Small assay labs keep telling us the same thing: fluorescence one day, luminescence the next, absorbance the day after, and no bench space for three instruments. So I'd like one benchtop multimode microplate reader that does all three. A computer runs it, with load, start and stop on the instrument too. We'd build about 200 a year.

It takes standard SBS plates (127.76 x 85.48 mm), 96 and 384 wells, 12 to 19 mm high, loaded by hand or by a robot gripper, so the whole plate has to come outside. It must land within 0.3 mm of a well's centre. I want at least three wavelength pairs on board, and lab staff must be able to change filters without tools. Room light mustn't reach the detectors, and everything live must go off when someone opens it up. A full plate tipped over inside (35 ml) must stay away from electronics and mains. Long runs need gentle warming; with that off, the inside stays within 5 °C of the room. We'll want to add bottom reading later, so leave a way in under the plate for a hand.

Benches are 800 mm deep, and the reader has to stay on them with a plate out and the mains plug in. Keep it under 480 mm wide, 640 mm high and 40 kg. Any cover that staff lift should take less than 35 N and stay where they leave it. Mains is 100 to 240 V through a C14 inlet, data is nine-pin RS-232. It gets wiped with 70% ethanol and ships by courier. We have our own assembly room and a few machine tools, and the usual subcontractors nearby: sheet metal, machining, castings, plastics moulding, printing, extrusion, rubber, coating, boards and cables, plus motion and optics catalogues.

**Design reasoning**

**What has to move**

A 384-well plate spreads its wells over 103.5 x 67.5 mm, and the plate must also come right outside. Either the plate or the optics can scan. The two detectors and the lamp alone weigh 1.3 kg (550 + 600 + 170 g) and trail cables. A plate weighs about 60 g and has to travel for loading anyway. So the plate moves in x and y, and the optical head only moves up and down, to suit plate height.

**Two detectors set the width**

Fluorescence light must pass a mirror and a filter. Luminescence is faint and wants neither, only a detector close to the well. One shared path would shorten the cross travel, but would put the filter optics in front of the weakest signal. I give luminescence its own detector, 93 mm to the right. The cross travel must then be 103.5 + 93 = 196.5 mm; the stage has 204. At its right end the carrier stands 6 mm from the inner wall, which gives a body 420 mm wide.

Fluorescence excitation comes down through a filter, is folded sideways, and a 45 degree dichroic turns it into the well. The emission returns through the dichroic and a second filter. Absorbance uses the same downward beam, with a 20 mm condenser and a photodiode fixed below the plate. Luminescence looks through a 3.4 mm aperture, narrower than the 4.5 mm pitch of 384 wells.

**Belts for the stage, a screw for the head**

The stage's long travel is 259 mm. On a 2 mm screw that is 130 turns, or 13 s at 10 turns a second. A 20-tooth belt pulley moves 40 mm a turn and needs 6.5 turns, so both stage axes have belts and miniature profile rails. With a 200-step motor a full step is 0.2 mm and a half step 0.1 mm.

The head moves only 22 mm, and a belt would let it drop when power goes. A screw of 2 mm lead takes 11 turns. Its lead angle is about 5 degrees, against a friction angle of about 8.5 at a coefficient of 0.15, so it holds by itself. The head rides on two 16 mm shafts, 260 mm apart, tied at the top by a 30 x 40 mm bridge.

**A nest that opens by itself**

A gripper needs a loose nest and a reading needs a plate without play. The nest is 128.4 x 86.2 mm, with a 3 mm lead-in. A sprung pusher with a 45 degree nose presses one corner toward two datum walls: 0.43 N/mm x 6 mm = 2.6 N. In the last 4 mm of travel outward its lug meets the door frame, and the nest opens. The plate then stands about 22 mm clear of the front.

**Keeping light out**

The plate door is pushed open by an acetal ski on the carrier and shuts on felt by a spring, so it needs no motor. The hood shuts on one endless foam bead, squeezed 2 of its 7 mm. The hinge arms pass under the bead, so nothing interrupts it. The measuring room's air passes light traps with three baffles each. A switch near the hood's front right corner cuts lamp, detectors and drives.

**A hood that stays put**

Gas springs would need room beside the head and lose force with age. I use friction: 900 N of disc springs on acetal washers with an effective radius of 9.4 mm. At a coefficient of 0.2, two faces on each of two hinges give 4 x 900 x 0.2 x 0.0094 = 6.8 N m. The hood's weight moment is estimated at 3.7 N m, so it stays. Lifting at the finger recess, 383 mm from the hinge, takes (6.8 + 3.7) / 0.383 = 27 N.

**Filters by hand**

Two acetal slides carry five filters each, held by rubber rings. They are driven by rack and pinion and pull out forward by their grips. A turning disc holds four mirror modules on thumb screws. That makes four complete colour pairs, and none of it needs a tool.

**Frame and covers**

Optics must not hang on the covers. A 2 mm steel base carries four posts and a 10 mm tooling-plate deck; stage and head stand on the deck. The covers carry hood, plate door and vent fan, but no optics. At 200 a year, injection tools for shells of this size are hard to justify, and folded sheet can't give the crowned form with its recesses. Polyurethane cast in low-pressure moulds can, with 4 to 5 mm walls and threaded inserts cast in.

Flat metal pieces are laser cut, and folded where needed. Precise blocks are milled from 6061, and anodised black near the light path. Posts, hubs and light tubes are turned. Cable holders, key cover and hose elbow are printed in nylon. Flat seals are cut from foam and felt; bead and foam tapes are bought by the metre. Motors, rails, belts, optics, detectors, lamp, supply and inlet are bought.

**Spills, heat and the space below**

The deck has three sumps, 3 mm deep. The smallest holds 48 x 274 x 3 mm = 39 ml. The main board sits on a sealed kerb 6 mm above the deck. Supply and mains wiring lie below the deck, behind a slotted metal wall, so a hand in the side hatch can't reach them. A fan draws warm air from the head through the lamp case and out at the back. A 20 W mat on a plate over the nest does the warming.

**Order of assembly**

Supply, inlet, fan and posts go on the base. The stage is built on the deck, and its right rail is tightened only after the cross beam has lined it up. The deck goes on the posts. The head is built aside and lowered on loose shafts, which are tightened once the bushes have set their distance; then the bridge is clamped on. After the inner wiring, the housing slides over from the front, followed by hinges, hood, top cover, rear panel and hatch.

**Check against the brief**

- Width and height: met with the hood shut, 428 and 577 mm over hatch, eaves and crown.
- Bench depth: met. With the plate out the ski's tip is 700 mm from the rear eave, which leaves 100 mm for the plug.
- Mass: met by estimate, 34 kg; to be weighed.
- Plates: met. The door passes 21.5 mm over the nest, and the aperture comes down to 9.5 mm. Taller lidded plates don't pass.
- Whole plate outside: met, about 22 mm clear. Robot gripper: to be tested; its rear finger must fit that gap.
- Within 0.3 mm of the well: to be tested. The half step leaves room for belt and rail errors.
- Three wavelength pairs, changed without tools: met, four.
- Light tightness: to be tested.
- Everything live off when opened: missed. The hood switch cuts lamp, detectors and drives, but heater, fans and boards stay on 24 V, and the hatch has no switch. Before release the hatch must get one, in series with the hood's, and the two must be seen to cut, through a relay, all 24 V but their own circuit, which is fed ahead of it. Even then the switches' circuit and the mains stay live, the latter out of reach behind its slotted wall. The brief allows neither, so the buyer must be asked whether that may stand; if not, a contactor must cut the mains at the inlet. The reader has to restart and find its home positions after each opening. The model still lacks the hatch switch and the relay.
- 35 ml spill: met for volume on a level bench only, 39 ml in the smallest sump. A slope of about 2 mm in a metre uses up the margin, so the sumps must be cut deeper; where a splash runs is to be tested.
- Warming: to be tested. Within 5 °C of the room: estimated at 4 °C, to be tested.
- Hand access below: met, but only just, for a large flat hand of about 97 x 30 mm. The port is 112 mm across, and the housing's light lining leaves 76 mm of its height.
- Hood: 27 N and stays, on paper; friction and the catch magnet's pull are to be tested.
- Load, start and stop: met, three keys.
- C14 inlet and nine-pin data socket: met. The supply must be ordered for the full 100 to 240 V; to be tested.
- Ethanol: the paint is to be tested.
- Courier: one screw pins carrier and cross beam to the deck; to be tested.
- Cost: not costed.

Two clearances rest on the controller alone. The head stops 0.15 mm over the plate that its sensor has found; the hard stop is far too low to protect a standard plate. And the carrier passes the door only near the middle of its cross travel. Fixed stops help little: one for the head would have to follow every plate height, and one for the carrier would only be struck a little before the door frame. So both stay open. Before release the head needs a touch switch by the aperture that cuts the lift drive, and the stage a sensor that bars the way out unless the carrier is near the middle; neither is in the model yet.

design.py (build123d, millimetres) builds the pieces and their assembly, and ends with product, the parts list, where each made piece names the folder of its shop programs. Its other words: bodies: what moves as one, the first standing still; joins: how the copies of a body hold; joints: a tree, each at 0 in the pose drawn; stops: copies that meet at the end of a range; couples: gears, screws, belts and cables; followers: pushed along until they touch; springs: their two ends; order: each copy with the way it comes from, and how far; show: about six seconds of the product at work; yearly: how many are made in a year; spec: the ratings, loads, sizes and flows of such a product; harnesses: wires and cables with their ends, holds and runs, cut to length; tolerances: datums, sizes and fits that matter, by piece. Part 1 of 4:

FILE: design.py
"""Benchtop multimode microplate reader: a belt-driven stage carries the plate under a lifting optical head."""
import math
from functools import cache

from build123d import *


def grid(x, y, dx, dy):
    return sorted({(x + i * dx / 2, y + j * dy / 2) for i in (-1, 1) for j in (-1, 1)})


# Covers
HALF, REAR, WALL, HOOD_WALL, CORNER_R = 210, 275, 5, 4, 12
CROWN_Y, CROWN_Z = 22, 8  # how far the middle of front and top stands out from the sides
PROFILE = [(-245, -10), (-252, 90), (-255, 190), (-250, 275), (-238, 335), (-209, 400), (-163, 460), (-108, 512), (-78, 536), (-52, 552), (-15, 562), (60, 567), (170, 569), (300, 567)]  # y, z at the sides
SEAM = [(-300, 259), (-245, 274), (-190, 274), (-35, 340), (57, 547)]  # the housing's edge under the hood
SEAM_R, SEAM_GAP = 90, 1.4
CREST, CREST_R = [(-300, 279), (-191, 279), (-39, 344), (46, 534.5)], (30, 85)  # the rim's top, on which the sealing bead lies
RIM_DEPTH, RIM_IN, BEAD_D, BEAD_X = 19, 13, 7, 200.7
RIM_PLAY, BEAD_FRONT, BEAD_BOW, BEAD_SQUEEZE, LAND_T, HEADER_LOW, HEADER_TOP, HEADER_BACK = 0.7, -242, 41, 2, 5, 530, 539, 68
LAND_RISE, TAPE_W, TAPE_T = BEAD_D - BEAD_SQUEEZE, 9, 1.5
HEM_FRONT, HEM_SIDE, EAVE, EAVE_OUT, SKIRT_LOW = 10, 22.5, 547, 3, 540
SLOT_HALF, SLOT_TOP, SLOT_Y, SLOT_BACK = 167, 249, -247, -244
MOUTH_HALF, MOUTH_LOW, MOUTH_TOP = 163, 202, 242
SHELF_TOP, SHELF_LOW, SHELF_TIP, SHELF_TIP_HALF, SHELF_T = 196, 168, -362, 159, 7
SHELF_ROOT, SHELF_LIP = -254, 3
SHELF_BOLTS = [(x, 187) for x in range(-140, 141, 70)] + [(x, 177) for x in range(-105, 106, 70)]  # x, z
HATCH_Y, HATCH_Z, HATCH_D, HATCH_T, PORT_D, HATCH_TURN = -95, 138, 135, 4, 112, 25
HATCH_LUGS, LINING_X, LINING_R = (90, 210, 330), 198.5, 67
HEEL_BOLTS = grid(0, -228, 300, 0)
CATCH_Y, CATCH_Z, STRIKE_T, REED = -246, 279, 2, (-208, 274)
MAGNET_Y = REED[0] - 7  # the hood magnet's pole stands over one end of the reed
RECESS_Y, RECESS_Z, RECESS_D = -196, 324, 44
SIDE_BOLT, FRONT_BOLT = (182, 77), (123, -250, 23)
PANEL_BOLTS = [(x, z) for x in (-198, 198) for z in (210, 365, 520)]
KEY_X, KEY_Z, KEY_SWING = 179, 498, 11  # middle key, and the lean of the row
KEY_ROW, LAMP_V, KEY_W, KEY_H, KEY_PAD, KEY_BOARD, KEY_BACK = (40, 0, -40), -86, 22, 29, -8, -14.5, -20
KEY_TILT, KEY_WINDOW, KEY_PLAY, KEY_TRAVEL = 35, (-2, 7), 0.4, 0.25
KEY_BOLTS = [(-4, 60), (-4, 20), (-4, -20), (-4, -62)]

# Hood hinge
HINGE_Y, HINGE_Z, HINGE_R, HINGE_X, HINGE_T, HOOD_OPEN = 115, 548, 58, 195, 6, 80
HINGE_BOLTS, COVER_BOLTS, ARM_BOLTS = [(165, 522), (240, 522)], [(165, 556), (240, 556)], [(-8, 548), (20, 548)]
NECK_R, SPOKE = 92, 295  # the arm passes under the seal; its spoke stands at this angle
ARM_X, FRICTION_T, PRESSURE_T, DISC_SPRING_H, DISC_SPRINGS = 181, 2, 2, 1.1, 3
PIVOT_D, PIVOT_BORE, PIN_SEAT, PIN_SLIP = 12, 12.03, 5.98, 6.03

# Chassis
FOOT_H, BASE_T, BASE_HALF, INNER = 9, 2, 195, HALF - WALL
FLOOR = FOOT_H + BASE_T
HOLD_X, HOLD_Z, HOLD_HALF, BRACKET_BOLTS = 184, 21, 60, grid(176, 0, 0, 90)  # the base is set in here for lifting
FLANGES = [(INNER, -175, -33, 40), (INNER, -22, 121, 40), (200, 244, 266, 30)]  # x, from y, to y, top
DECK_LOW, DECK_TOP, DECK_HALF, REAR_JOINT = 170, 180, 201, 167
POSTS = [(-168, -182), (178, -221), *grid(0, 251, 356, 0)]  # each over a foot; the front left one stands clear of the cable trough
SUPPLY_AT, SUPPLY_BOLTS, EARTH = (0, 160), grid(0, 160, 117, 77), (-150, 170)
INLET, SOCKET, BAY_FAN = (-140, 90), (20, 90), (120, 90)  # x, z on the rear flange
D_PITCH, D_ROW = 2.77, 1.42  # D-sub 9
VENTS = [(x, -90) for x in range(-132, 133, 12)]
GUARD_Y, GUARD_BOLTS, DECK_EARTH, TOOTHED_T = 95, [(x, 82) for x in (-150, 0, 150)], (-115, 215), 0.6
EARTH_STEP, LUG_T, FOOT_WEB, KERB_T = 4.6, 0.8, 4, 6
SUMP_BACK, SUMP_DEPTH, LOCK = 104, 3, (143, 50)
SUMPS = [(-172, -124, -170, SUMP_BACK), (-98, 98, -175, SUMP_BACK), (122, 190, -205, LOCK[1] - 10)]  # from x, to x, front, back

# The inlet's two-pole rocker switch
ROCKER_Y, ROCKER_Z, ROCKER_TILT, ROCKER_HALF, ROCKER_HEEL, ROCKER_LOW, ROCKER_PLAY = 14, 2, 9, 6.3, 8.2, -3, 0.1
TRUNNION_D, TRUNNION_L, POLES, STEM_D, STEM_L, STEM_BORE = 1.8, 1, grid(0, 0, 0, 7), 5, 13, 3.2
PLUNGER_D, PLUNGER_L, CLICK_SPRING_L, CLICK_WIRE = 3, 4.5, 7, 0.35
BLADE_HALF, BLADE_W, BLADE_T, BLADE_SLOPE = 5, 5.6, 0.6, 20
BLADE_DROP = BLADE_HALF * math.tan(math.radians(BLADE_SLOPE))
RIDGE = (STEM_L * math.cos(math.radians(ROCKER_TILT + BLADE_SLOPE)) + PLUNGER_D / 2) / math.cos(math.radians(BLADE_SLOPE))  # behind the pivot

# Air path
HOSE_D, HOSE_X, HOSE_Z, CUFF_L, CROSS_T = 36, 26, 462, 15, 2
ELBOW_Z, ELBOW_R, ELBOW_RISE, ELBOW_T, ELBOW_BOLTS = 398, 32, 40, 4, [(25, 17), (25, -25), (-12, -25)]
TRAP_HALF, TRAP_H, TRAP_WALL, TRAP_WAY, TRAP_PORT, TRAP_BOLTS = 55, 48, 3, 28, 122, grid(0, 57, 100, 174)

# Stage
RAIL_H, RAIL_PITCH, BEAM_T, CARRIER_T = 13, 25, 8, 9
BEAM_LOW = DECK_TOP + RAIL_H
BEAM_TOP = BEAM_LOW + BEAM_T
CARRIER_LOW = BEAM_TOP + RAIL_H
Y_RAILS, Y_RAIL_L, Y_CARS, Y_RANGE = grid(0, -50.5, 220, 0), 305, grid(0, 30, 220, 0), (-210, 49)
RAIL_PINS, RAIL_PIN_SEAT = grid(Y_RAILS[0][0] - 7.5, Y_RAILS[0][1], 0, 250), 2.98
X_RAIL, X_RAIL_L, X_RANGE = (23, 20), 250, (-79, 125)
BEAM_FRONT, BEAM_BACK, NECK, STOP_X, STOP_T, STOP_H, STOP_EYE = 5, 70, 25, -91, 10, 23, 17
BELT_SPAN, BELT_RISE, BELT_IN, BELT_OUT, BELT_LEAD = 325, 6, 6.11, 7.49, 40
BELT_RUN = (BELT_IN + BELT_OUT) / 2
Y_MOTOR, X_MOTOR, X_MOTOR_RISE = (-60, 140), (-155, 50), 24
Y_IDLER, X_IDLER = (Y_MOTOR[0], Y_MOTOR[1] - BELT_SPAN), (X_MOTOR[0] + BELT_SPAN, X_MOTOR[1])
CLAMP_BOLTS, POST_BOLTS, CABLE_X, CABLE_Z = [(0, -5), (0, 7.5)], [(-159, 11), (-159, 23)], -185, 246
TROUGH_BOLTS, TROUGH_FLOOR, TROUGH_H = grid(CABLE_X, -155, 0, 120), 2, 52
CLAMP_H, CLAMP_SLIT, CLAMP_TEETH, TOOTH_D, PAD_T = 11, 7.5, [(x, -0.2) for x in range(-10, 11, 2)], 1.2, 2  # GT2 belt
NEST_Y, NEST_L, NEST_W, LEDGE, LEAD_IN = -130, 128.4, 86.2, 3, 3  # SBS nest
PLATE_L, PLATE_W, PLATE_H, PLATE_R = 127.76, 85.48, 14.35, 3.18  # SBS plate
LID_BOLTS, CAM_BOLTS, CAM_X, CAM_T = [(50, 58), (50, 98)], [(-50, 4.5), (77, 4.5)], -70, 4
PUSHER_RANGE, PUSHER_HEEL, PUSHER_SEAT, PUSHER_LUG = (-2.2, 6.5), 60, 80, 122
DOOR_Y, DOOR_T, DOOR_HALF, DOOR_LOW, DOOR_TOP, DOOR_OPEN = -243, 1.5, 161.5, 200, 241.5, 78
PIVOT, PIVOT_HOLE, EAR_Y, EAR_RELIEF, HOOK_Z, HOOK_EDGE, ANCHOR_Y = (-237, 207), 3.2, -229, 4, 219, 2.5, -187
TUNNEL_HALF, TUNNEL_LOW, TUNNEL_TOP, SILL_Y, FELT_HALF, FELT_T = 153, 210.5, 238.5, -218, 157.5, 2

# Head
# The optional second head, for fluorescence from below, is left out
HEAD_LOW, HEAD_TOP, LIFT_RANGE, LIFT_LEAD = 250, 260, (-10, 12), 2
COLUMNS, LIFT = [(-130, 140), (130, 140)], (0, 140)
SHAFT_D, SHAFT_LOW, SHAFT_L, BLOCK_W, BLOCK_H, BUSH_D, BUSH_L = 16, 202, 210, 45, 75, 28, 70
BUSH_SCREWS, WINDOW_Z, WINDOW, WINDOW_DEPTH = (14, 62), 36, (44, 14, 4.5), 11
BRIDGE_LOW, BRIDGE_H, BRIDGE_W, BRIDGE_HALF, BRIDGE_SLIT, PINCH_X, PINCH_SUNK = 365, 40, 30, 153, 2, 145, 5
BRIDGE_TOP, LIFT_TOP, LIFT_SENSOR, LIFT_STOP, LOCK_PARK = BRIDGE_LOW + BRIDGE_H, HEAD_TOP + BLOCK_H + LIFT_RANGE[1], (-113, 140), (113, 140), (-25, 140)
CHEEK_X, CHEEK_T, CHEEK_TOP = COLUMNS[1][0] - BLOCK_W / 2, 8, 330
CHEEK_BOLTS = [(s * (CHEEK_X - CHEEK_T / 2), y) for s in (-1, 1) for y in (-35, 35, 100)]
TRAY_BOLTS = [(s * (CHEEK_X - CHEEK_T / 2), y) for s in (-1, 1) for y in (15, 100)]
BLOCK_BOLTS, BLOCK_SIDE_BOLTS = grid(0, 0, 34, 34), grid(0, 45, 36, 30)
BEAM_Y, EMIT_X, EXCITE_X, GLOW_X = -120, -23, 23, 70  # the three upright light paths
SLIDE_XS = (EMIT_X, EXCITE_X)
CHANGER_R, DISC_D, DISC_LOW, DISC_T, SEAT_Z, MIRROR_H, MODULES, MODULE_BOLT = 40, 116, 261, 6, 265.5, 11, 4, 17
DOWN_PORT, SIDE_PORT = 10, 11  # the light's way through a mirror module, to the well and from the lamp
CHANGER, CHANGER_SENSOR, INDEX_ANGLE = (EMIT_X - CHANGER_R, BEAM_Y), (-52, -160), 55
HEAD_FRONT, GUIDE_BACK, GUIDE_LOW, LEDGE_TOP, SLIDE_LOW, GUIDE_TOP, LID_TOP = -178, -12, 296, 301, 304, 312, 317
SLIDE_W, SLIDE_T, SLIDE_FRONT, SLIDE_LEAD, FILTER_D, FILTERS = 24, 7.8, -95, 1, 15, (-40, -20, 0, 20, 40)
MODULE, TEETH, BACKLASH, RACK_MID, RACK_GAPS = 1, 18, 0.1, 75, range(-15, 15)
GRIP_L, GRIP_H = 20, 12
SLIDE_BACK, FINGER_X, FINGER_L = RACK_MID + (RACK_GAPS[-1] + 0.5) * math.pi * MODULE, -6.4, 22
PINIONS = [(x - SLIDE_W / 2 + MODULE - MODULE * TEETH / 2, BEAM_Y + RACK_MID) for x in SLIDE_XS]
SLIDE_SENSORS = [(x + 3, -20) for x in SLIDE_XS]
STACK_BOLTS, GUIDE_BOLTS = grid(23.5, BEAM_Y, 34, 90), [(-40, -171), (-40.5, -19), (40.5, -19)]
STACK_PINS, STACK_SEAT, PLATE_SENSOR = grid(40.5, BEAM_Y, 0, 66), 5, (74, -166)
PLINTH_TOP, PLINTH_FOOT, PLINTH_BOLTS = 339, 5.5, [(EMIT_X, -142), (EXCITE_X, -142), (0, -104)]
CAN, CAN_LIP, CAN_BOLTS, PLATE_AT, PLUG_TOP = (108, 46, 98), 2, [(-35, -153), (-35, -91), (38, -91)], 10, 17  # main detector: wide, deep, high
GLOW_CAN, GLOW_Y, GLOW_LOW = (30, 107, 166), -88.5, 310
GLOW_BOLTS = grid(GLOW_X, GLOW_Y, 18, 93)
CASE_W, CASE_D, CASE_WALL, CASE_Y, CASE_LOW, CASE_TOP, CASE_FLOOR = 100, 60, 2, -30, 364, 472, 6
CASE_RODS, FLOOR_BOLTS = [(-44, CASE_Y - 24), (44, CASE_Y + 24)], [(y, CASE_LOW - CASE_FLOOR / 2) for y in (-25, -6)]
LAMP, LAMP_BOLTS, LAMP_LEAD, FIBRE_D, FIBRE_R = (HOSE_X, -32), [(13, -49), (39, -49), (13, -15)], (38, -17), 8, 14
FACE_Y, FACE_T, FACE_HALF, FACE_LOW, FACE_BEND, FACE_LEAN, FACE_BOLTS = -190, 3, 45, 317, 366, 15, grid(0, 337.5, 50, 23)
BLOWER, BLOWER_T, BLOWER_EARS, GUARD_WIRE = (46, -168, 300), 15, [(16.5, 24), (-16.5, -24)], 1.4
HEATER_LOW, HEATER_T, HEATER_BOLTS = 242, 3, grid(0, -119, 184, 102)
LENS_D, LENS_SEAT, LIGHT_BORE, TUBE_LOW, TUBE_D, PRESS = 12, 4.5, 10.5, 243, 16, 0.04
APERTURE_D, APERTURE_T, LIGHT_GUIDE_D = 3.4, 1, 10
APERTURE_LOW = CARRIER_LOW + LEDGE + 9.5 - LIFT_RANGE[0]  # 9.5 over the nest at the hard stop, so that it reaches plates of 10.4
CONDENSER_D, CONDENSER_SEAT, COLLECTOR_D, COLLECTOR_LOW, COLLECTOR_TOP, DIODE_Z = 20, 9, 24, 138, 190.5, 150

# Boards
BOARD_T, BOARD_L, BOARD_W, BOARD_LAP = 1.6, 190, 96, 9
BOARD_BOLTS = [(x, y) for x in (-90, 0, 90) for y in (-43, 43)]
MAIN_BOARD, HEAD_BOARD = (0, 216, DECK_TOP + KERB_T), (0, 60, CHEEK_TOP + 8)
KEY_NETS, BUS_NETS = "LAMP4 KEY1 KEY2 KEY3 LAMP1 LAMP2 LAMP3 GND", "GND SAFE CANH CANL SYNC"
SHARED = {**{f"J{2 * k - 1}": f"M{k}_A2 M{k}_A1 M{k}_B1 M{k}_B2" for k in (1, 2, 3)}, **{f"J{2 * k}": f"EYES HOME{k} GND" for k in (1, 2, 3)}, "J11": "AUX GND"}
SOCKETS = {  # nets from pin 1; motors, XENON, DETECT and EYES need SAFE, the shut hood; BUS and AUX are fused branches of 24 V
    "Main board": {**SHARED, "J7": "BUS " + BUS_NETS, "J8": KEY_NETS, "J9": "AUX SAFE", "J10": "+24V_IN GND", "J12": "TXD RXD GND", "J13": "LIGHT GND", "J14": "AUX GND"},
    "Head board": {**SHARED, "J7": "+24V " + BUS_NETS, "J8": "DETECT GND", "J9": "XENON FLASH LIGHT GND", "J10": "DETECT GND", "J12": "AUX HEAT NTC GND",
                   "J13": "COUNT1 GND", "J14": "COUNT2 GND", "J15": "EYES HEIGHT GND"},
    "Key board": {"J1": KEY_NETS},
}

UP, DOWN = (Align.CENTER, Align.CENTER, Align.MIN), (Align.CENTER, Align.CENTER, Align.MAX)
PITCH = {3: 0.5, 4: 0.7, 5: 0.8, 6: 0.75, 8: 1.25, 12: 1}  # M6 and M12 are cut only for sensor barrels, in their fine pitch
CLEAR = {3: 3.4, 4: 4.5, 5: 5.5, 6: 6.6, 8: 8.4}
INSERT_D, INSERT_L = 5, 8
WAYS = {"+z": (0, 0, 0), "-z": (180, 0, 0), "+x": (0, 90, 0), "-x": (0, -90, 0), "+y": (-90, 0, 0), "-y": (90, 0, 0)}
SIDES = ((1, "+x", "-x"), (-1, "-x", "+x"))  # sign, outward, inward


def at(x, y, z, way="+z", turn=0):
    """A place whose z axis points that way."""
    return Location((x, y, z), WAYS[way]) * Rot(0, 0, turn)


def on(z, points, way="+z"):
    return [at(x, y, z, way) for x, y in points]


def raised(places, z):
    return [place * Pos(0, 0, z) for place in places]


def polar(x, y, r, angle):
    return x + r * math.cos(math.radians(angle)), y + r * math.sin(math.radians(angle))


def slab(x0, x1, y0, y1, z0, z1, r=0):
    """A block between limits, its upright edges rounded by r."""
    with BuildPart() as block:
        with BuildSketch(Plane.XY.offset(z0)), Locations(((x0 + x1) / 2, (y0 + y1) / 2)):
            RectangleRounded(abs(x1 - x0), y1 - y0, r) if r else Rectangle(abs(x1 - x0), y1 - y0)
        extrude(amount=z1 - z0)
    return block.part


def rods(places, d, length):
    """Cylinders that run in from each place, against its z axis."""
    return [place * Solid.make_cylinder(d / 2, length, Plane.XY.offset(-length)) for place in places]


def drilled(places, d, depth):
    """Blind holes that end in the drill's point."""
    point = Solid.make_cone(0, d / 2, 0.3 * d, Plane.XY.offset(-depth - 0.3 * d))
    return rods(places, d, depth) + [place * point for place in places]


def tapped(places, d, depth):
    """Blind threads, drilled three pitches deeper."""
    return rods(places, d, depth) + drilled(places, round(d - PITCH[d], 1), depth + 3 * PITCH[d])


def cut(*tools):
    for tool in tools:
        add(tool, mode=Mode.SUBTRACT)


# ---- Covers

@cache
def skin(inset=0):
    """The crowned outer form of the instrument, less inset all round."""
    line = Edge.make_spline([Vector(0, y, z) for y, z in PROFILE])
    steps = [k / 40 for k in range(41)]
    points = [line @ t + (line % t).cross(Vector(1, 0, 0)) * inset for t in steps]
    sections = []
    for x in (inset - HALF, 0, HALF - inset):
        crown = 1 - (x / HALF) ** 2
        curve = [p + Vector(x, -CROWN_Y * crown, CROWN_Z * crown) for p in points]
        heel = Vector(x, curve[-1].Y, curve[0].Z)
        sections.append(Wire([Edge.make_spline(curve, parameters=steps), Edge.make_line(curve[-1], heel), Edge.make_line(heel, curve[0])]))
    body = Solid.make_loft(sections)
    sides = body.faces().sort_by(Axis.X)
    return body.fillet(max(CORNER_R - inset, 2), [face.edges().sort_by(SortBy.LENGTH)[-1] for face in (sides[0], sides[-1])])


def under(line, radii, rise):
    with BuildPart() as zone:
        with BuildSketch(Plane.YZ) as side:
            Polygon((320, -40), (320, line[-1][1]), *line[::-1], (-300, -40), align=None)
            for corner, r in radii.items():
                fillet(side.vertices().sort_by_distance((*corner, 0))[0], r)
            if rise:
                offset(amount=rise, kind=Kind.INTERSECTION)
        extrude(amount=HALF + 20, both=True)
    return zone.part


@cache
def under_seam(rise=0):
    """All that lies under and behind the hood's seam, grown by rise."""
    return under(SEAM, {SEAM[3]: SEAM_R}, rise)


@cache
def under_crest(rise=0):
    """The same for the rim's crest, whose last slope runs on through the roof."""
    beyond = [b + (b - a) / 3 for a, b in zip(*CREST[2:])]
    return under([*CREST, tuple(beyond)], dict(zip(CREST[1:], CREST_R)), rise)


def behind_hood(radius):
    """The top cover's room: the hood's rear edge swings round it."""
    with BuildPart() as zone:
        with BuildSketch(Plane.YZ), Locations((HINGE_Y + 150, HINGE_Z)):
            SlotCenterToCenter(300, 2 * radius)
        extrude(amount=HALF + 20, both=True)
    return zone.part


def dish(place, d, depth):
    """A round finger hollow with a flat floor."""
    cone = Solid.make_cone(d / 2 - depth, d / 2 + 1, depth + 1, Plane.XY.offset(-depth))
    return place * cone.fillet(depth * 0.8, [cone.edges().sort_by(Axis.Z)[0]])


@cache
def key_plane():
    """Tangent to the hood at the middle key, y up the row."""
    point, normal = min(skin().find_intersection_points(Axis((KEY_X, -400, KEY_Z), (0, 1, 0))), key=lambda hit: hit[0].Y)
    return Plane(point, Vector(1, 0, 0) - normal * normal.X, normal).location * Rot(0, 0, KEY_SWING)


LAND_Z, REED_X = CREST[0][1] + LAND_RISE, HALF - RIM_IN
HATCH_AT = Plane.YZ.offset(HALF).location * Pos(HATCH_Y, HATCH_Z)
HOUSING_INSERTS = [at(s * HINGE_X, y, z, inward) for s, _, inward in SIDES for y, z in HINGE_BOLTS] + [at(x, REAR - 2, z, "+y") for x, z in PANEL_BOLTS] + on(FLOOR, HEEL_BOLTS, "-z")
COVER_INSERTS = [at(s * HINGE_X, y, z, inward) for s, _, inward in SIDES for y, z in COVER_BOLTS]
SHELF_INSERTS = [at(x, SHELF_ROOT, z, "+y") for x, z in SHELF_BOLTS]
SHELF_HOLES = [at(x, SLOT_BACK, z, "+y") for x, z in SHELF_BOLTS]
SIDE_SCREWS = [at(s * HALF, *SIDE_BOLT, outward) for s, outward, _ in SIDES]
FRONT_SCREW = at(FRONT_BOLT[0], FRONT_BOLT[1] - 8, FRONT_BOLT[2], "-y")


def make_housing():
    with BuildPart() as fittings:
        add(slab(-SLOT_HALF - WALL, SLOT_HALF + WALL, -290, SLOT_BACK, SHELF_LOW - WALL, SLOT_TOP + WALL))
        add(rods([at(*FRONT_BOLT, "+y")], 14, 20))
        add([slab(x - 10, x + 10, -290, y + 10, FLOOR, FLOOR + 24) for x, y in HEEL_BOLTS])  # heels that stand on the base
        add(slab(LINING_X, INNER + 1, -290, HATCH_Y + LINING_R, DECK_LOW - 12, HATCH_Z + LINING_R))  # shuts the port off from the measuring room
        cut(rods([HATCH_AT * Pos(0, 0, -WALL)], PORT_D + 13, 3.6))
        add(skin(2), mode=Mode.INTERSECT)
    with BuildPart() as housing:
        add(skin())
        add(slab(-220, 220, -300, REAR, HEM_FRONT, EAVE), mode=Mode.INTERSECT)
        cut(skin(WALL))
        add(under_seam(), mode=Mode.INTERSECT)
        with BuildSketch(Plane.YZ):  # the sides end higher than the front
            Polygon((-238, 0), (300, 0), (300, HEM_SIDE), (-224, HEM_SIDE), align=None)
        extrude(amount=220, both=True, mode=Mode.SUBTRACT)
        add(fittings.part)
        add([slab(s * x, s * (HALF - 1), REAR - 14, REAR - 2, low, EAVE - TAPE_W) for s in (-1, 1) for x, low in ((192, 195), (202, DECK_LOW + 0.5))])  # ledges for the rear panel
        add(rods(HOUSING_INSERTS[:4], 16, 12))
        cut([slab(-SLOT_HALF, SLOT_HALF, -300, y, low, SLOT_TOP) for y, low in ((SHELF_ROOT, SHELF_LOW), (SLOT_Y, SHELF_TOP - SHELF_LIP - 0.3))])
        cut(slab(-MOUTH_HALF, MOUTH_HALF, -260, -230, MOUTH_LOW, MOUTH_TOP))
        with BuildSketch(Plane(HATCH_AT)):  # port, notched for the hatch's lugs
            Circle(PORT_D / 2)
            with Locations([Rot(0, 0, a - HATCH_TURN) * Pos(PORT_D / 2, 0) for a in HATCH_LUGS]):
                RectangleRounded(11, 16, 2)
        extrude(amount=-WALL, mode=Mode.SUBTRACT)
        add([HATCH_AT * Rot(0, 0, HATCH_LUGS[1] - turn) * slab(PORT_D / 2 + 1, PORT_D / 2 + 10, y, y + 4, -WALL - 3, -WALL) for turn, y in ((0, 7), (HATCH_TURN, -11))])  # the lug's stops
        cut(rods(HOUSING_INSERTS, INSERT_D, INSERT_L), rods(SIDE_SCREWS, CLEAR[4], WALL), rods(SHELF_HOLES, CLEAR[4], SLOT_BACK - SHELF_ROOT), rods(SHELF_HOLES[5:], 8.5, WALL))
        cut(rods([FRONT_SCREW], CLEAR[3], 10), rods([FRONT_SCREW * Pos(0, 0, 10)], 6.2, 10))
    return housing.part


def glue_gaps(wall, rib):
    """Room for the adhesive at both side walls, all but a crush rib that runs so far over the crest"""
    return [slab(s * (wall - RIM_PLAY), s * HALF, -300, 100, 0, 600) - (under_crest(rib + 0.5) - under_crest(rib - 0.5)) for s in (-1, 1)]


def make_rim():
    """Black frame round the hood's opening, bedded on the housing in black polyurethane adhesive; its header runs under the top cover's edge."""
    with BuildPart() as rim:
        add(skin(WALL + 0.1))
        add(slab(-220, 220, -300, HEADER_BACK, CREST[0][1] - RIM_DEPTH, HEADER_TOP), mode=Mode.INTERSECT)
        add(under_crest(), mode=Mode.INTERSECT)
        cut([room & slab(-220, 220, -300, 100, 200, HEADER_LOW) for room in (skin(RIM_IN), under_crest(-RIM_DEPTH))], glue_gaps(INNER, -12))
        add(slab(-12, 12, CATCH_Y - 17, CATCH_Y + 8, CATCH_Z - 12, CATCH_Z))  # seat of the catch's magnet
        cut(rods([at(0, CATCH_Y, CATCH_Z)], 10.2, 3))
    return rim.part


def make_hood_frame():
    """Bonded into the hood like the rim into the housing; it presses the bead all round, and carries strike and magnet"""
    with BuildPart() as frame:
        add(under_crest(LAND_RISE + LAND_T))
        cut(under_crest(LAND_RISE), behind_hood(HINGE_R), skin(RIM_IN + 1) & slab(-220, 220, -300, 100, 200, HEADER_LOW + 1))
        add([slab(REED_X - 8, REED_X, MAGNET_Y - 6, MAGNET_Y + 6, LAND_Z, LAND_Z + LAND_T), slab(-10, 10, -290, CATCH_Y + 9, LAND_Z, LAND_Z + LAND_T)])
        add(rods([at(0, CATCH_Y, LAND_Z)], 16, LAND_Z - CATCH_Z - STRIKE_T))
        add(skin(HOOD_WALL + 0.1), mode=Mode.INTERSECT)
        cut(glue_gaps(HALF - HOOD_WALL, LAND_RISE + LAND_T / 2))
    return frame.part


def make_hood():
    keys = key_plane()
    recesses = [at(s * HALF, RECESS_Y, RECESS_Z, outward) for s, outward, _ in SIDES]
    with BuildPart() as fittings:  # ribs for the hinge arms, and the pad behind the keys
        add([slab(s * (ARM_X - 8), s * ARM_X, -20, 30, 538, 590) for s in (-1, 1)])
        add(keys * slab(-16, 16, -68, 66, KEY_PAD + KEY_PLAY, 5, 5))
        add(skin(2), mode=Mode.INTERSECT)
    with BuildPart() as hood:
        add(skin())
        cut(under_seam(SEAM_GAP), behind_hood(HINGE_R), skin(HOOD_WALL))
        add(fittings.part)
        add([p * Solid.make_cone(RECESS_D / 2 - 5, RECESS_D / 2 + 4, 9, Plane.XY.offset(-11)) for p in recesses])
        cut([dish(p, RECESS_D, 7) for p in recesses])
        bosses = [keys * p for p in on(KEY_BOARD, KEY_BOLTS, "-z")]
        add(rods(bosses, 7, KEY_PAD - KEY_BOARD + 1))
        cut(rods(bosses, 2.3, 9), rods([keys * Pos(0, LAMP_V)], 12.2, 14))
        with BuildSketch(Plane(keys).offset(1)), Locations([(0, v) for v in KEY_ROW]):
            Ellipse(KEY_W / 2 + 0.3, KEY_H / 2 + 0.3, KEY_TILT)
        extrude(amount=KEY_PAD - 2, mode=Mode.SUBTRACT)
        cut(rods([at(ARM_X, y, z, "+x") for y, z in ARM_BOLTS], CLEAR[5], 8), rods([at(-ARM_X, y, z, "-x") for y, z in ARM_BOLTS], CLEAR[5], 8))
    return hood.part


def make_top_cover():
    with BuildPart() as lugs:  # a light-trapping skirt all round, and the screw lugs
        add([slab(1 - INNER, INNER - 1, 0, REAR - 3, SKIRT_LOW, EAVE), slab(-HALF, HALF, 0, REAR + 5, EAVE, 590)])
        cut(slab(4 - INNER, INNER - 4, HINGE_Y - HINGE_R + 2 * WALL, REAR - 6, 500, 600))
        add([slab(s * HINGE_X, s * HALF, y - 9, y + 9, EAVE + 1, 590) for s in (-1, 1) for y, _ in COVER_BOLTS])
        add(skin(2), mode=Mode.INTERSECT)
    with BuildPart() as eave:  # the band that stands out over the sides and the back
        add(slab(-HALF - EAVE_OUT, HALF + EAVE_OUT, 0, REAR + 8, EAVE, EAVE + 16, 5))
        fillet(eave.edges().group_by(Axis.Z)[-1], 4)
        cut(slab(WALL - HALF - 1, HALF - WALL + 1, -10, REAR + 1, EAVE, 590))
    with BuildPart() as cover:
        add(skin())
        add(slab(-220, 220, 20, REAR + 5, EAVE, 600), mode=Mode.INTERSECT)
        cut(skin(WALL))
        add([lugs.part, eave.part])
        add(behind_hood(HINGE_R - SEAM_GAP), mode=Mode.INTERSECT)
        cut(rods(COVER_INSERTS, INSERT_D, INSERT_L))
    return cover.part


def make_shelf():
    root = SLOT_HALF - 0.5
    with BuildPart() as shelf:
        with BuildSketch(Plane.XY.offset(SHELF_TOP)) as plan:
            with BuildLine():
                Polyline((SHELF_TIP_HALF, SHELF_TIP), (root, SLOT_Y), (-root, SLOT_Y), (-SHELF_TIP_HALF, SHELF_TIP))
                ThreePointArc((-SHELF_TIP_HALF, SHELF_TIP), (0, SHELF_TIP - 4), (SHELF_TIP_HALF, SHELF_TIP))
            make_face()
            fillet(plan.vertices().group_by(Axis.Y)[0], 5)
        extrude(amount=SHELF_TOP - SHELF_LOW, dir=(0, 0, -1))
        fillet(shelf.edges().group_by(Axis.Z)[-1].sort_by(Axis.Y)[:-1], 2)
        with BuildSketch(Plane.YZ):  # the underside sweeps up to the tip
            with BuildLine():
                Polyline((-345, SHELF_TOP - SHELF_T), (-380, SHELF_TOP - SHELF_T), (-380, SHELF_LOW - 1), (-258, SHELF_LOW - 1))
                RadiusArc((-258, SHELF_LOW - 1), (-345, SHELF_TOP - SHELF_T), -200)
            make_face()
        extrude(amount=HALF, both=True, mode=Mode.SUBTRACT)
        cut([slab(s * 10, s * 130, -340, SHELF_ROOT - INSERT_L - 4, SHELF_LOW, SHELF_TOP - SHELF_T + 1, 6) for s in (-1, 1)])
        cut(slab(-HALF, HALF, SHELF_ROOT, SLOT_Y, SHELF_LOW, SHELF_TOP - SHELF_LIP), rods(SHELF_INSERTS, INSERT_D, INSERT_L))
    return shelf.part


def make_hatch():
    dimples = on(HATCH_T + 1, [(-44, 0), (44, 0)])
    with BuildPart() as lug:  # twist lug, whose ramp draws the hatch down on its pads
        with BuildSketch(Plane.YZ.offset(PORT_D / 2 - 1)), Locations((0, -WALL)):
            Polygon((-7, -3), (7, -3), (7, -1.5), (1, 0), (-7, 0), align=None)
        extrude(amount=5.5)
        add(slab(PORT_D / 2 - 9, PORT_D / 2 - 1, -7, 7, -WALL - 3, -WALL))
    with BuildPart() as hatch:
        with Locations((0, 0, 1)):
            Cylinder(HATCH_D / 2, HATCH_T, align=UP)
        fillet(hatch.edges().sort_by(Axis.Z)[-1], 3)
        add(rods([Pos(0, 0, 1)], PORT_D - 0.8, WALL + 1))
        add([Rot(0, 0, a) * lug.part for a in HATCH_LUGS])
        cut([dish(p, 27, 6) for p in dimples], rods([Pos(0, 0, 0)], 54, WALL))
    return hatch.part


def make_key():
    with BuildPart() as key:
        with BuildSketch(Plane.XY.offset(KEY_PAD)):
            Ellipse(KEY_W / 2, KEY_H / 2, KEY_TILT)
        extrude(amount=0.8 - KEY_PAD)
        chamfer(key.edges().sort_by(Axis.Z)[-1], 0.6)
        with BuildSketch(Plane.XY.offset(KEY_PAD)):  # flange behind the hood
            Ellipse(KEY_W / 2 + 1.8, KEY_H / 2 + 1.8, KEY_TILT)
        extrude(amount=-1.5)
        cut(rods([Pos(*KEY_WINDOW, 1)], 3, 0.7), rods([Pos(*KEY_WINDOW, -1.3)], 3, 12))  # thin window for the key's lamp
    return key.part


def make_key_cover():
    """Bedded in black silicone, it keeps the light of the keys and their lamps from the detectors; the plug stays outside"""
    back = KEY_BOARD - BOARD_T
    with BuildPart() as cover:
        add(slab(-27, 19, -94, 69, KEY_BACK, 0, 2))
        cut(slab(-25, 9, -92, 0, KEY_BACK + 2, 0), slab(-25, 17, -69, 0, KEY_PAD, 0))
        cut(slab(-25, 17, -57, 55, KEY_BACK + 2, 0), slab(-6, 17, 50, 67, KEY_BACK + 2, 0), slab(-24.4, 0, 50, 65.4, back, 0), slab(-17, 0, 50, 67, KEY_PAD, 0))
        add(rods(on(back, KEY_BOLTS), 7, back - KEY_BACK))
        cut(rods(on(back, KEY_BOLTS), CLEAR[3], back - KEY_BACK), slab(-23.2, -8.2, 57, 70, KEY_BACK, back))
        add(key_plane().inverse() * skin(HOOD_WALL + 0.1), mode=Mode.INTERSECT)
    return cover.part


def make_indicator():
    """Light pipe over the power lamp."""
    face = [Pos(0, 0, -5.5)]
    with BuildPart() as pipe:
        add(rods(face, 12, 7))
        fillet(pipe.edges().sort_by(Axis.Z)[-1], 1)
        cut(rods(face, 4, 0.7))  # the lamp's eye
    return pipe.part


def bends(corners):
    """The arc at each corner (point, radius) but the first and the last."""
    arcs = []
    for (a, _), (b, r), (c, _) in zip(corners, corners[1:], corners[2:]):
        u, v = (a - b).normalized(), (c - b).normalized()
        reach = r / math.tan(math.radians(u.get_angle(v)) / 2)
        arcs.append(Edge.make_tangent_arc(b + u * reach, -u, b + v * reach))
    return arcs


def make_hood_seal():
    """One endless bead: across the front, up both sides and along the header. It is drawn at its free height."""
    side = [((BEAD_FRONT, CREST[0][1]), 6), *zip(CREST[1:], (*CREST_R, 6))]
    right, left = ([(Vector(x, *point), r) for point, r in side] for x in (BEAD_X, -BEAD_X))
    corners = [*right, *left[::-1], (Vector(0, BEAD_FRONT - BEAD_BOW, CREST[0][1]), 950)]
    arcs = bends(corners + corners[:2])
    runs = [Edge.make_line(a @ 1, b @ 0) for a, b in zip(arcs[-1:] + arcs, arcs)]
    with BuildPart() as seal:
        with BuildSketch(Plane(runs[0] @ 0, (-1, 0, 0), (0, 1, 0))):
            Rectangle(BEAD_D, BEAD_D / 2, align=(Align.CENTER, Align.MIN))
            Circle(BEAD_D / 2, align=(Align.CENTER, Align.MIN))
        sweep(path=Wire([edge for pair in zip(runs, arcs) for edge in pair]))
    return seal.part


def make_cover_seal():
    """Foam tape between the rim's header and the top cover, turned up at both walls"""
    with BuildPart() as seal:
        add(slab(-INNER, INNER, HEADER_BACK - TAPE_W, HEADER_BACK, HEADER_TOP, EAVE))
        cut(slab(TAPE_T - INNER, INNER - TAPE_T, HEADER_BACK - TAPE_W, HEADER_BACK, HEADER_TOP + TAPE_T, EAVE))
    return seal.part


def make_panel_seal():
    """The same tape between the rear panel and the top cover"""
    return slab(-INNER, INNER, REAR - 2 - TAPE_T, REAR - 2, EAVE - TAPE_W, EAVE)


def make_ring(outer, bore, height):
    with BuildPart() as ring:
        Cylinder(outer / 2, height, align=UP)
        Hole(bore / 2)
    return ring.part


def make_hatch_pad():
    with BuildPart() as pad:
        Cylinder(4, 1.5, align=UP)
    return pad.part


TRAPS = [at(HOSE_X, REAR - 2, HOSE_Z - TRAP_PORT, "-y"), at(-130, REAR - 2, 385, "-y", 180)]  # air out, air in


def make_rear_panel():
    with BuildPart() as panel:
        add(slab(0.5 - INNER, INNER - 0.5, REAR_JOINT + 0.5, EAVE - 0.5, 0, 2, 2))
        with BuildSketch():
            add([slot for trap in TRAPS for slot in grille(trap.position.X, trap.position.Z, 57)])
        extrude(amount=2, mode=Mode.SUBTRACT)
        cut(rods(on(2, PANEL_BOLTS), 5.3, 2))  # wide, for the scatter of the cast housing
        cut(rods(on(2, grid(HOSE_X, HOSE_Z - TRAP_PORT, 50, 50)), CLEAR[4], 2), rods([at(p.position.X, p.position.Z, 2) for p in spread(TRAPS, 0, TRAP_BOLTS)], CLEAR[3], 2))
    return panel.part


def make_hose_cuff():
    """The hose screws in as far as a cross, which keeps loose things out of it."""
    r = HOSE_D / 2
    with BuildPart() as cuff:
        add(make_ring(HOSE_D + 5, HOSE_D - 4, CROSS_T + CUFF_L))
        cut(rods([at(0, 0, CROSS_T + CUFF_L)], HOSE_D + 0.5, CUFF_L))
        add([slab(-r, r, -1, 1, 0, CROSS_T), slab(-1, 1, -r, r, 0, CROSS_T)])
    return cuff.part


def make_light_trap():
    """Air winds round three baffles that light can't pass; bedded on the rear panel in black silicone"""
    inner, roof, end = TRAP_HALF - TRAP_WALL, TRAP_H - TRAP_WALL, TRAP_PORT + 24
    port = at(0, TRAP_PORT, TRAP_H)
    with BuildPart() as trap:
        add(slab(-TRAP_HALF, TRAP_HALF, -32 - TRAP_WALL, end + TRAP_WALL, 0, TRAP_H, 5))
        cut(slab(-inner, inner, -32, end, 0, roof, 2))
        add([slab(-s * inner, s * (inner - TRAP_WAY), y, y + TRAP_WALL, 0, roof) for s, y in zip((1, -1, 1), range(33, end, TRAP_WAY + TRAP_WALL))])
        add(rods(on(roof, TRAP_BOLTS), 8, roof))
        cut(rods([port], HOSE_D - 4, TRAP_WALL), rods(on(0, TRAP_BOLTS, "-z"), 2.3, 10))
        cut(slab(-2, 2, -32 - TRAP_WALL, -32, 0, 6))  # for the fan's lead; filled with the silicone
        add(port * make_hose_cuff())
    return trap.part



STOP_PIN = tuple((Pos(HINGE_Y, HINGE_Z) * Rot(0, 0, SPOKE - HOOD_OPEN) * Pos(28, -10)).position)[:2]


def make_hinge_plate():
    with BuildPart() as plate:
        with BuildSketch() as plan:
            Polygon((76, 561), (76, 532), (150, 513), (250, 513), (250, 561), align=None)
            fillet(plan.vertices(), 4)
        extrude(amount=HINGE_T, dir=(0, 0, 1))
        cut(rods(on(HINGE_T, HINGE_BOLTS + COVER_BOLTS), CLEAR[4], HINGE_T), rods(on(HINGE_T, [(HINGE_Y, HINGE_Z)]), 8, HINGE_T), rods(on(HINGE_T, [STOP_PIN]), PIN_SEAT, HINGE_T))
    return plate.part


def make_hood_arm():
    with BuildPart() as arm:
        with BuildSketch():
            with BuildLine() as line:
                CenterArc((HINGE_Y, HINGE_Z), NECK_R, 180, SPOKE - 180)
            SlotArc(line.edge(), 16)
            with Locations((HINGE_Y, HINGE_Z)):
                Circle(12)
                Rectangle(NECK_R, 14, SPOKE, align=(Align.MIN, Align.CENTER))
            with Locations((HINGE_Y - NECK_R, HINGE_Z)):
                RectangleRounded(40, 15, 3, align=(Align.MAX, Align.CENTER))
        extrude(amount=HINGE_T)
        cut(rods(on(HINGE_T, ARM_BOLTS), 5, HINGE_T), rods(on(HINGE_T, [(HINGE_Y, HINGE_Z)]), PIVOT_BORE, HINGE_T))
    return arm.part


def make_friction_washer():
    return make_ring(24, PIVOT_D + 0.3, FRICTION_T)


def make_pressure_plate():
    """Its tail sits on the stop pin, so that no torque reaches springs, nut or bolt."""
    pivot = (HINGE_Y, HINGE_Z)
    with BuildPart() as plate:
        with BuildSketch():
            SlotCenterPoint((Vector(pivot) + Vector(STOP_PIN)) / 2, STOP_PIN, 13)
            with Locations(pivot):
                Circle(12)
        extrude(amount=PRESSURE_T, dir=(0, 0, 1))
        cut(rods(on(PRESSURE_T, [pivot]), PIVOT_D + 0.2, PRESSURE_T), rods(on(PRESSURE_T, [STOP_PIN]), 6.2, PRESSURE_T))
    return plate.part


# ---- Chassis

def grille(x, y, d):
    """Slots over a fan, too narrow for a finger."""
    rows = range(-int(d / 14 - 0.5) * 7, int(d / 2), 7)
    return [Pos(x, y + v) * SlotOverall(round(2 * math.sqrt((d / 2) ** 2 - v * v)), 4.5, mode=Mode.PRIVATE) for v in rows if abs(v) < d / 2 - 3]


def make_flange(width, reach, height, t=BASE_T):
    """A strip that runs along +x to x = 0 and is bent up there, at a radius of one thickness."""
    with BuildPart() as flange:
        with BuildSketch(Plane.XZ) as side:
            Polygon((-reach, 0), (0, 0), (0, height), (-t, height), (-t, t), (-reach, t), align=None)
            fillet(side.vertices().sort_by_distance((0, 0, 0))[0], 2 * t)
            fillet(side.vertices().sort_by_distance((-t, t, 0))[0], t)
        extrude(amount=width / 2, both=True)
    return flange.part


def d_shape(width, height):
    """Outline of a D-sub shell, its long side toward -y."""
    with BuildSketch() as shape:
        Trapezoid(width + 1, height, 80)
        fillet(shape.vertices(), 2.6)
    return shape.sketch


def on_rear(points):
    return [at(x, REAR, z, "+y") for x, z in points]


REAR_SCREWS = on_rear(grid(*INLET, 40, 0) + grid(*SOCKET, 25, 0))
BRACKETS = [at(0, SIDE_BOLT[0], 0, turn=turn) for turn in (0, 180)]

def make_base():
    with BuildPart() as base:
        add(slab(-BASE_HALF, BASE_HALF, -240, REAR - 8, FOOT_H, FLOOR, 8))
        add(at(0, REAR, FOOT_H, turn=90) * make_flange(2 * INNER - 1, 20, REAR_JOINT - FOOT_H))
        for s in (-1, 1):
            cut(slab(s * HOLD_X, s * HALF, SIDE_BOLT[0] - HOLD_HALF, SIDE_BOLT[0] + HOLD_HALF, FOOT_H, FLOOR, 4), slab(s * BASE_HALF, s * HALF, SIDE_BOLT[0], REAR, FOOT_H, HEM_SIDE))
            add([at(s * x, (y0 + y1) / 2, FOOT_H, turn=90 - 90 * s) * make_flange(y1 - y0, 20, top - FOOT_H) for x, y0, y1, top in FLANGES])
        add(at(*FRONT_BOLT[:2], FOOT_H, turn=-90) * make_flange(16, 20, FRONT_BOLT[2] + 8 - FOOT_H))
        with BuildSketch(Plane.XY.offset(FOOT_H)), Locations(VENTS):
            SlotOverall(70, 4.5, rotation=90)
        extrude(amount=BASE_T, mode=Mode.SUBTRACT)
        with BuildSketch(Plane.XZ.offset(-REAR)):
            add(grille(*BAY_FAN, 57))
            with Locations(INLET):
                RectangleRounded(27.5, 47.5, 2)  # IEC 60320 C14 inlet
            add(Pos(SOCKET) * Rot(0, 0, 180) * d_shape(20.5, 11.6))  # D-sub 9, IEC 60807-3 shell E
        extrude(amount=BASE_T, mode=Mode.SUBTRACT)
        cut(rods(on(FLOOR, POSTS), CLEAR[5], BASE_T), rods(on(FLOOR, SUPPLY_BOLTS), CLEAR[3], BASE_T), rods(on(FLOOR, GUARD_BOLTS + HEEL_BOLTS), CLEAR[4], BASE_T))
        cut(rods(on(FLOOR, [EARTH]), 4, BASE_T))  # the earth stud is screwed through this masked thread, then locked
        cut(rods(on_rear(grid(*BAY_FAN, 50, 50)), CLEAR[4], BASE_T), rods(REAR_SCREWS, CLEAR[3], BASE_T))
        cut(rods(spread(BRACKETS, FLOOR, BRACKET_BOLTS), CLEAR[4], BASE_T))
        cut(rods([FRONT_SCREW], 4.2, 11))  # for a clinch nut
    return base.part


def make_side_bracket():
    """Roofs the lifting recess, so that no finger gets into the mains bay, and takes the housing's side screw"""
    with BuildPart() as bracket:
        add(at(INNER, 0, HOLD_Z) * make_flange(2 * HOLD_HALF - 4, 37, SIDE_BOLT[1] + 10 - HOLD_Z))
        cut(rods(on(HOLD_Z + BASE_T, BRACKET_BOLTS), CLEAR[4], BASE_T))
        cut(rods([at(INNER, 0, SIDE_BOLT[1], "+x")], 5.4, BASE_T))  # for a clinch nut
    return bracket.part


def make_rear_foot():
    """A wedge, on whose ramp the instrument slides when its front is lifted."""
    with BuildPart() as foot:
        with BuildSketch(), Locations((0, -3)):
            Rectangle(32, 10)
        with BuildSketch(Plane.XY.offset(FOOT_H - 2)) as top, Locations((0, 7)):
            Rectangle(40, 32)
        loft()
        extrude(top.sketch, amount=2)
        cut(rods([at(0, 0, 0, "-z")], 11, FOOT_H - FOOT_WEB), rods([at(0, 0, FOOT_H)], CLEAR[5], FOOT_H))
    return foot.part


def make_mains_guard():
    """A slotted wall that keeps a hand in the hatch from the mains wiring and the fan."""
    with BuildPart() as guard:
        add(at(0, GUARD_Y, FLOOR, turn=90) * make_flange(2 * INNER - 10, 20, 150))
        with BuildSketch(Plane.XZ.offset(-GUARD_Y)), Locations([(x, BAY_FAN[1]) for x, _ in VENTS]):
            SlotOverall(70, 4.5, rotation=90)
        extrude(amount=BASE_T, mode=Mode.SUBTRACT)
        cut(rods(on(FLOOR + BASE_T, GUARD_BOLTS), CLEAR[4], BASE_T))
    return guard.part


def make_post():
    height = DECK_LOW - FLOOR
    with BuildPart() as post:
        Cylinder(10, height, align=UP)
        chamfer(post.edges().filter_by(GeomType.CIRCLE), 0.5)
        cut(tapped([at(0, 0, height), at(0, 0, 0, "-z")], 5, 13))
    return post.part


def rail_holes(length):
    count = (length - 10) // RAIL_PITCH + 1
    return [((k - (count - 1) / 2) * RAIL_PITCH, 0) for k in range(count)]


def spread(places, z, points, way="+z"):
    """The same points on each of several places."""
    return [place * point for place in places for point in on(z, points, way)]


Y_RAILS_AT, X_RAIL_AT = [at(*p, DECK_TOP, turn=90) for p in Y_RAILS], at(*X_RAIL, BEAM_TOP)
Y_STOPS = [at(STOP_X, BEAM_FRONT + Y_RANGE[0] - STOP_T / 2, DECK_TOP, turn=90), at(STOP_X, BEAM_BACK + Y_RANGE[1] + STOP_T / 2, DECK_TOP, turn=-90)]
X_STOPS = [at(X_RANGE[0] - NECK - STOP_T / 2, X_RAIL[1], BEAM_TOP), at(X_RANGE[1] + NECK + STOP_T / 2, X_RAIL[1], BEAM_TOP, turn=180)]
STOP_BOLTS, CAR_BOLTS = grid(0, 0, 0, 16), grid(0, 0, 20, 20)
Y_CLAMP, X_CLAMP = at(Y_MOTOR[0] + BELT_RUN, 50, BEAM_LOW, turn=-90), at(0, X_MOTOR[1] + BELT_RUN, CARRIER_LOW)
NEST = Pos(0, NEST_Y, CARRIER_LOW)


def make_deck_blank():
    t = DECK_TOP - DECK_LOW
    with BuildPart() as deck:
        with BuildSketch(Plane.XY.offset(DECK_LOW)):
            with Locations((0, 14)):
                RectangleRounded(2 * DECK_HALF, 512, 8)
            with Locations((LINING_X - 1.5, HATCH_Y + LINING_R + 2)):
                RectangleRounded(20, 300, 2, align=(Align.MIN, Align.MAX), mode=Mode.SUBTRACT)
            with Locations(MAIN_BOARD[:2]):  # the main board shuts this window, on its kerb
                RectangleRounded(BOARD_L - 2 * BOARD_LAP, BOARD_W - 2 * BOARD_LAP, 4, mode=Mode.SUBTRACT)
        extrude(amount=t)
        cut(rods(on(DECK_TOP, RAIL_PINS), RAIL_PIN_SEAT, t), tapped(on(DECK_TOP, [LOCK]), 4, 5))
        cut(rods(on(DECK_TOP, [Y_IDLER]), CLEAR[5], t))  # the idler's screw shifts in it to tighten the belt
        cut(rods(on(DECK_TOP, POSTS), CLEAR[5], t), rods(on(DECK_TOP, COLUMNS), CLEAR[6], t), rods(on(DECK_TOP, [(EMIT_X, BEAM_Y)]), COLLECTOR_D, t), rods(on(DECK_TOP, [DECK_EARTH]), 4, t))
        cut(rods(on(DECK_TOP, [Y_MOTOR, LIFT]), 22.2, t), rods(on(DECK_TOP, grid(*Y_MOTOR, 31, 31) + grid(*LIFT, 31, 31)), CLEAR[3], t))
        cut(rods(spread(Y_RAILS_AT, 0, rail_holes(Y_RAIL_L)) + spread(Y_STOPS, 0, STOP_BOLTS) + spread([Pos(MAIN_BOARD)], -KERB_T, BOARD_BOLTS) + on(DECK_TOP, TROUGH_BOLTS), 3, t))
    return deck.part


def make_deck():
    """Each of three sumps under the plate's travel holds more than a full plate."""
    with BuildPart() as deck:
        add(make_deck_blank())
        with BuildSketch(Plane.XY.offset(DECK_TOP)):
            for x0, x1, front, back in SUMPS:
                with Locations((x0, front)):
                    RectangleRounded(x1 - x0, back - front, 11, align=Align.MIN)
            with Locations((EMIT_X, BEAM_Y)):
                Circle(COLLECTOR_D / 2 + 5, mode=Mode.SUBTRACT)
        extrude(amount=-SUMP_DEPTH, mode=Mode.SUBTRACT)
    return deck.part


def make_board_kerb():
    """Sealed to the deck, it keeps spills from the main board and the mains bay."""
    with BuildPart() as kerb:
        with BuildSketch():
            RectangleRounded(BOARD_L + 2, BOARD_W + 2, 3)
            RectangleRounded(BOARD_L - 2 * BOARD_LAP, BOARD_W - 2 * BOARD_LAP, 4, mode=Mode.SUBTRACT)
        extrude(amount=KERB_T)
        cut(rods(on(KERB_T, BOARD_BOLTS), CLEAR[3], KERB_T))
    return kerb.part


def make_deck_seal():
    """Foam under the deck's edge, which keeps the vents' light out of the measuring room."""
    side = [(170, SLOT_BACK - 2), (170, -258.5), (199.5, -253.5), (INNER + 2.3, -244), (INNER + 2.3, REAR - 1)]
    with BuildPart() as seal:
        with BuildSketch():
            Polygon(*side, *[(-x, y) for x, y in side[::-1]], align=None)
            with Locations((-2, 14)):
                RectangleRounded(2 * DECK_HALF - 20, 496, 4, mode=Mode.SUBTRACT)
            with Locations((LINING_X + 2, HATCH_Y + LINING_R - 1)):
                Rectangle(20, 300, align=(Align.MIN, Align.MAX), mode=Mode.SUBTRACT)
        extrude(amount=6)
    return seal.part


# ---- Stage

def make_beam():
    with BuildPart() as beam:
        add(slab(-174, 182, BEAM_FRONT, BEAM_BACK, BEAM_LOW, BEAM_TOP, 3))
        with BuildSketch(Plane.XY.offset(BEAM_LOW)), Locations(X_IDLER):
            SlotOverall(9, CLEAR[3])
        extrude(amount=BEAM_T, mode=Mode.SUBTRACT)
        sunk = spread(on(BEAM_TOP, Y_CARS), 0, CAR_BOLTS) + spread([Y_CLAMP], BEAM_T, CLAMP_BOLTS)
        cut(rods(sunk, 6.5, 5), rods(sunk + on(BEAM_TOP, grid(*X_MOTOR, 26, 26)), CLEAR[3], BEAM_T), rods(on(BEAM_TOP, [LOCK]), CLEAR[4], BEAM_T))
        cut(rods(spread([X_RAIL_AT], 0, rail_holes(X_RAIL_L)) + spread(X_STOPS, 0, STOP_BOLTS) + on(BEAM_TOP, POST_BOLTS), 3, BEAM_T))
    return beam.part


def make_stop_block():
    with BuildPart() as block:
        add(slab(-STOP_T / 2, STOP_T / 2, -12, 12, 0, STOP_H))
        cut(rods(on(STOP_H, STOP_BOLTS), CLEAR[3], STOP_H), rods([at(STOP_T / 2, 0, STOP_EYE, "+x")], 6, STOP_T))
    return block.part


def make_clamp_blank():
    with BuildPart() as clamp:
        add(slab(-12, 12, -9, 11.5, -CLAMP_H, 0, 1))
        cut(slab(-12, 12, CLAMP_TEETH[0][1], 3.4, -CLAMP_H, CLAMP_SLIT - CLAMP_H), rods(on(0, CLAMP_BOLTS), 3, CLAMP_H), rods([at(x, 11.5, -7, "+y") for x in (-7, 7)], 3, 9))
    return clamp.part


def make_belt_clamp():
    """Set on the belt in plain sight; two set screws and a pad press the belt's teeth into its grooves."""
    with BuildPart() as clamp:
        add(make_clamp_blank())
        cut(rods(on(-CLAMP_H, CLAMP_TEETH, "-z"), TOOTH_D, CLAMP_SLIT))
    return clamp.part


def make_clamp_pad():
    return slab(-11, 11, -3.5, 3.5, 0, PAD_T, 1)


def make_cable_post():
    with BuildPart() as post:
        add([slab(-177, -154, 6, 28, BEAM_TOP, BEAM_TOP + 4, 2), slab(-177, -171.5, 11, 23, BEAM_TOP, CABLE_Z - 3), slab(CABLE_X - 4, -171.5, 11, 23, CABLE_Z - 7, CABLE_Z - 3)])
        cut(rods(on(BEAM_TOP + 4, POST_BOLTS), CLEAR[3], 4), slab(CABLE_X + 4, CABLE_X + 6, 15, 19, CABLE_Z - 7, CABLE_Z))
    return post.part


def make_cable_trough():
    """The stage's cable rolls between its walls over the whole travel."""
    with BuildPart() as trough:
        add(slab(CABLE_X - 6.3, CABLE_X + 6.3, -232, -72, 0, TROUGH_H))
        cut(slab(CABLE_X - 4.3, CABLE_X + 4.3, -232, -72, TROUGH_FLOOR, TROUGH_H), countersunk(on(TROUGH_FLOOR, TROUGH_BOLTS), TROUGH_FLOOR))
        fillet(trough.edges().filter_by(Axis.X).group_by(Axis.Z)[-1], 10)
    return trough.part
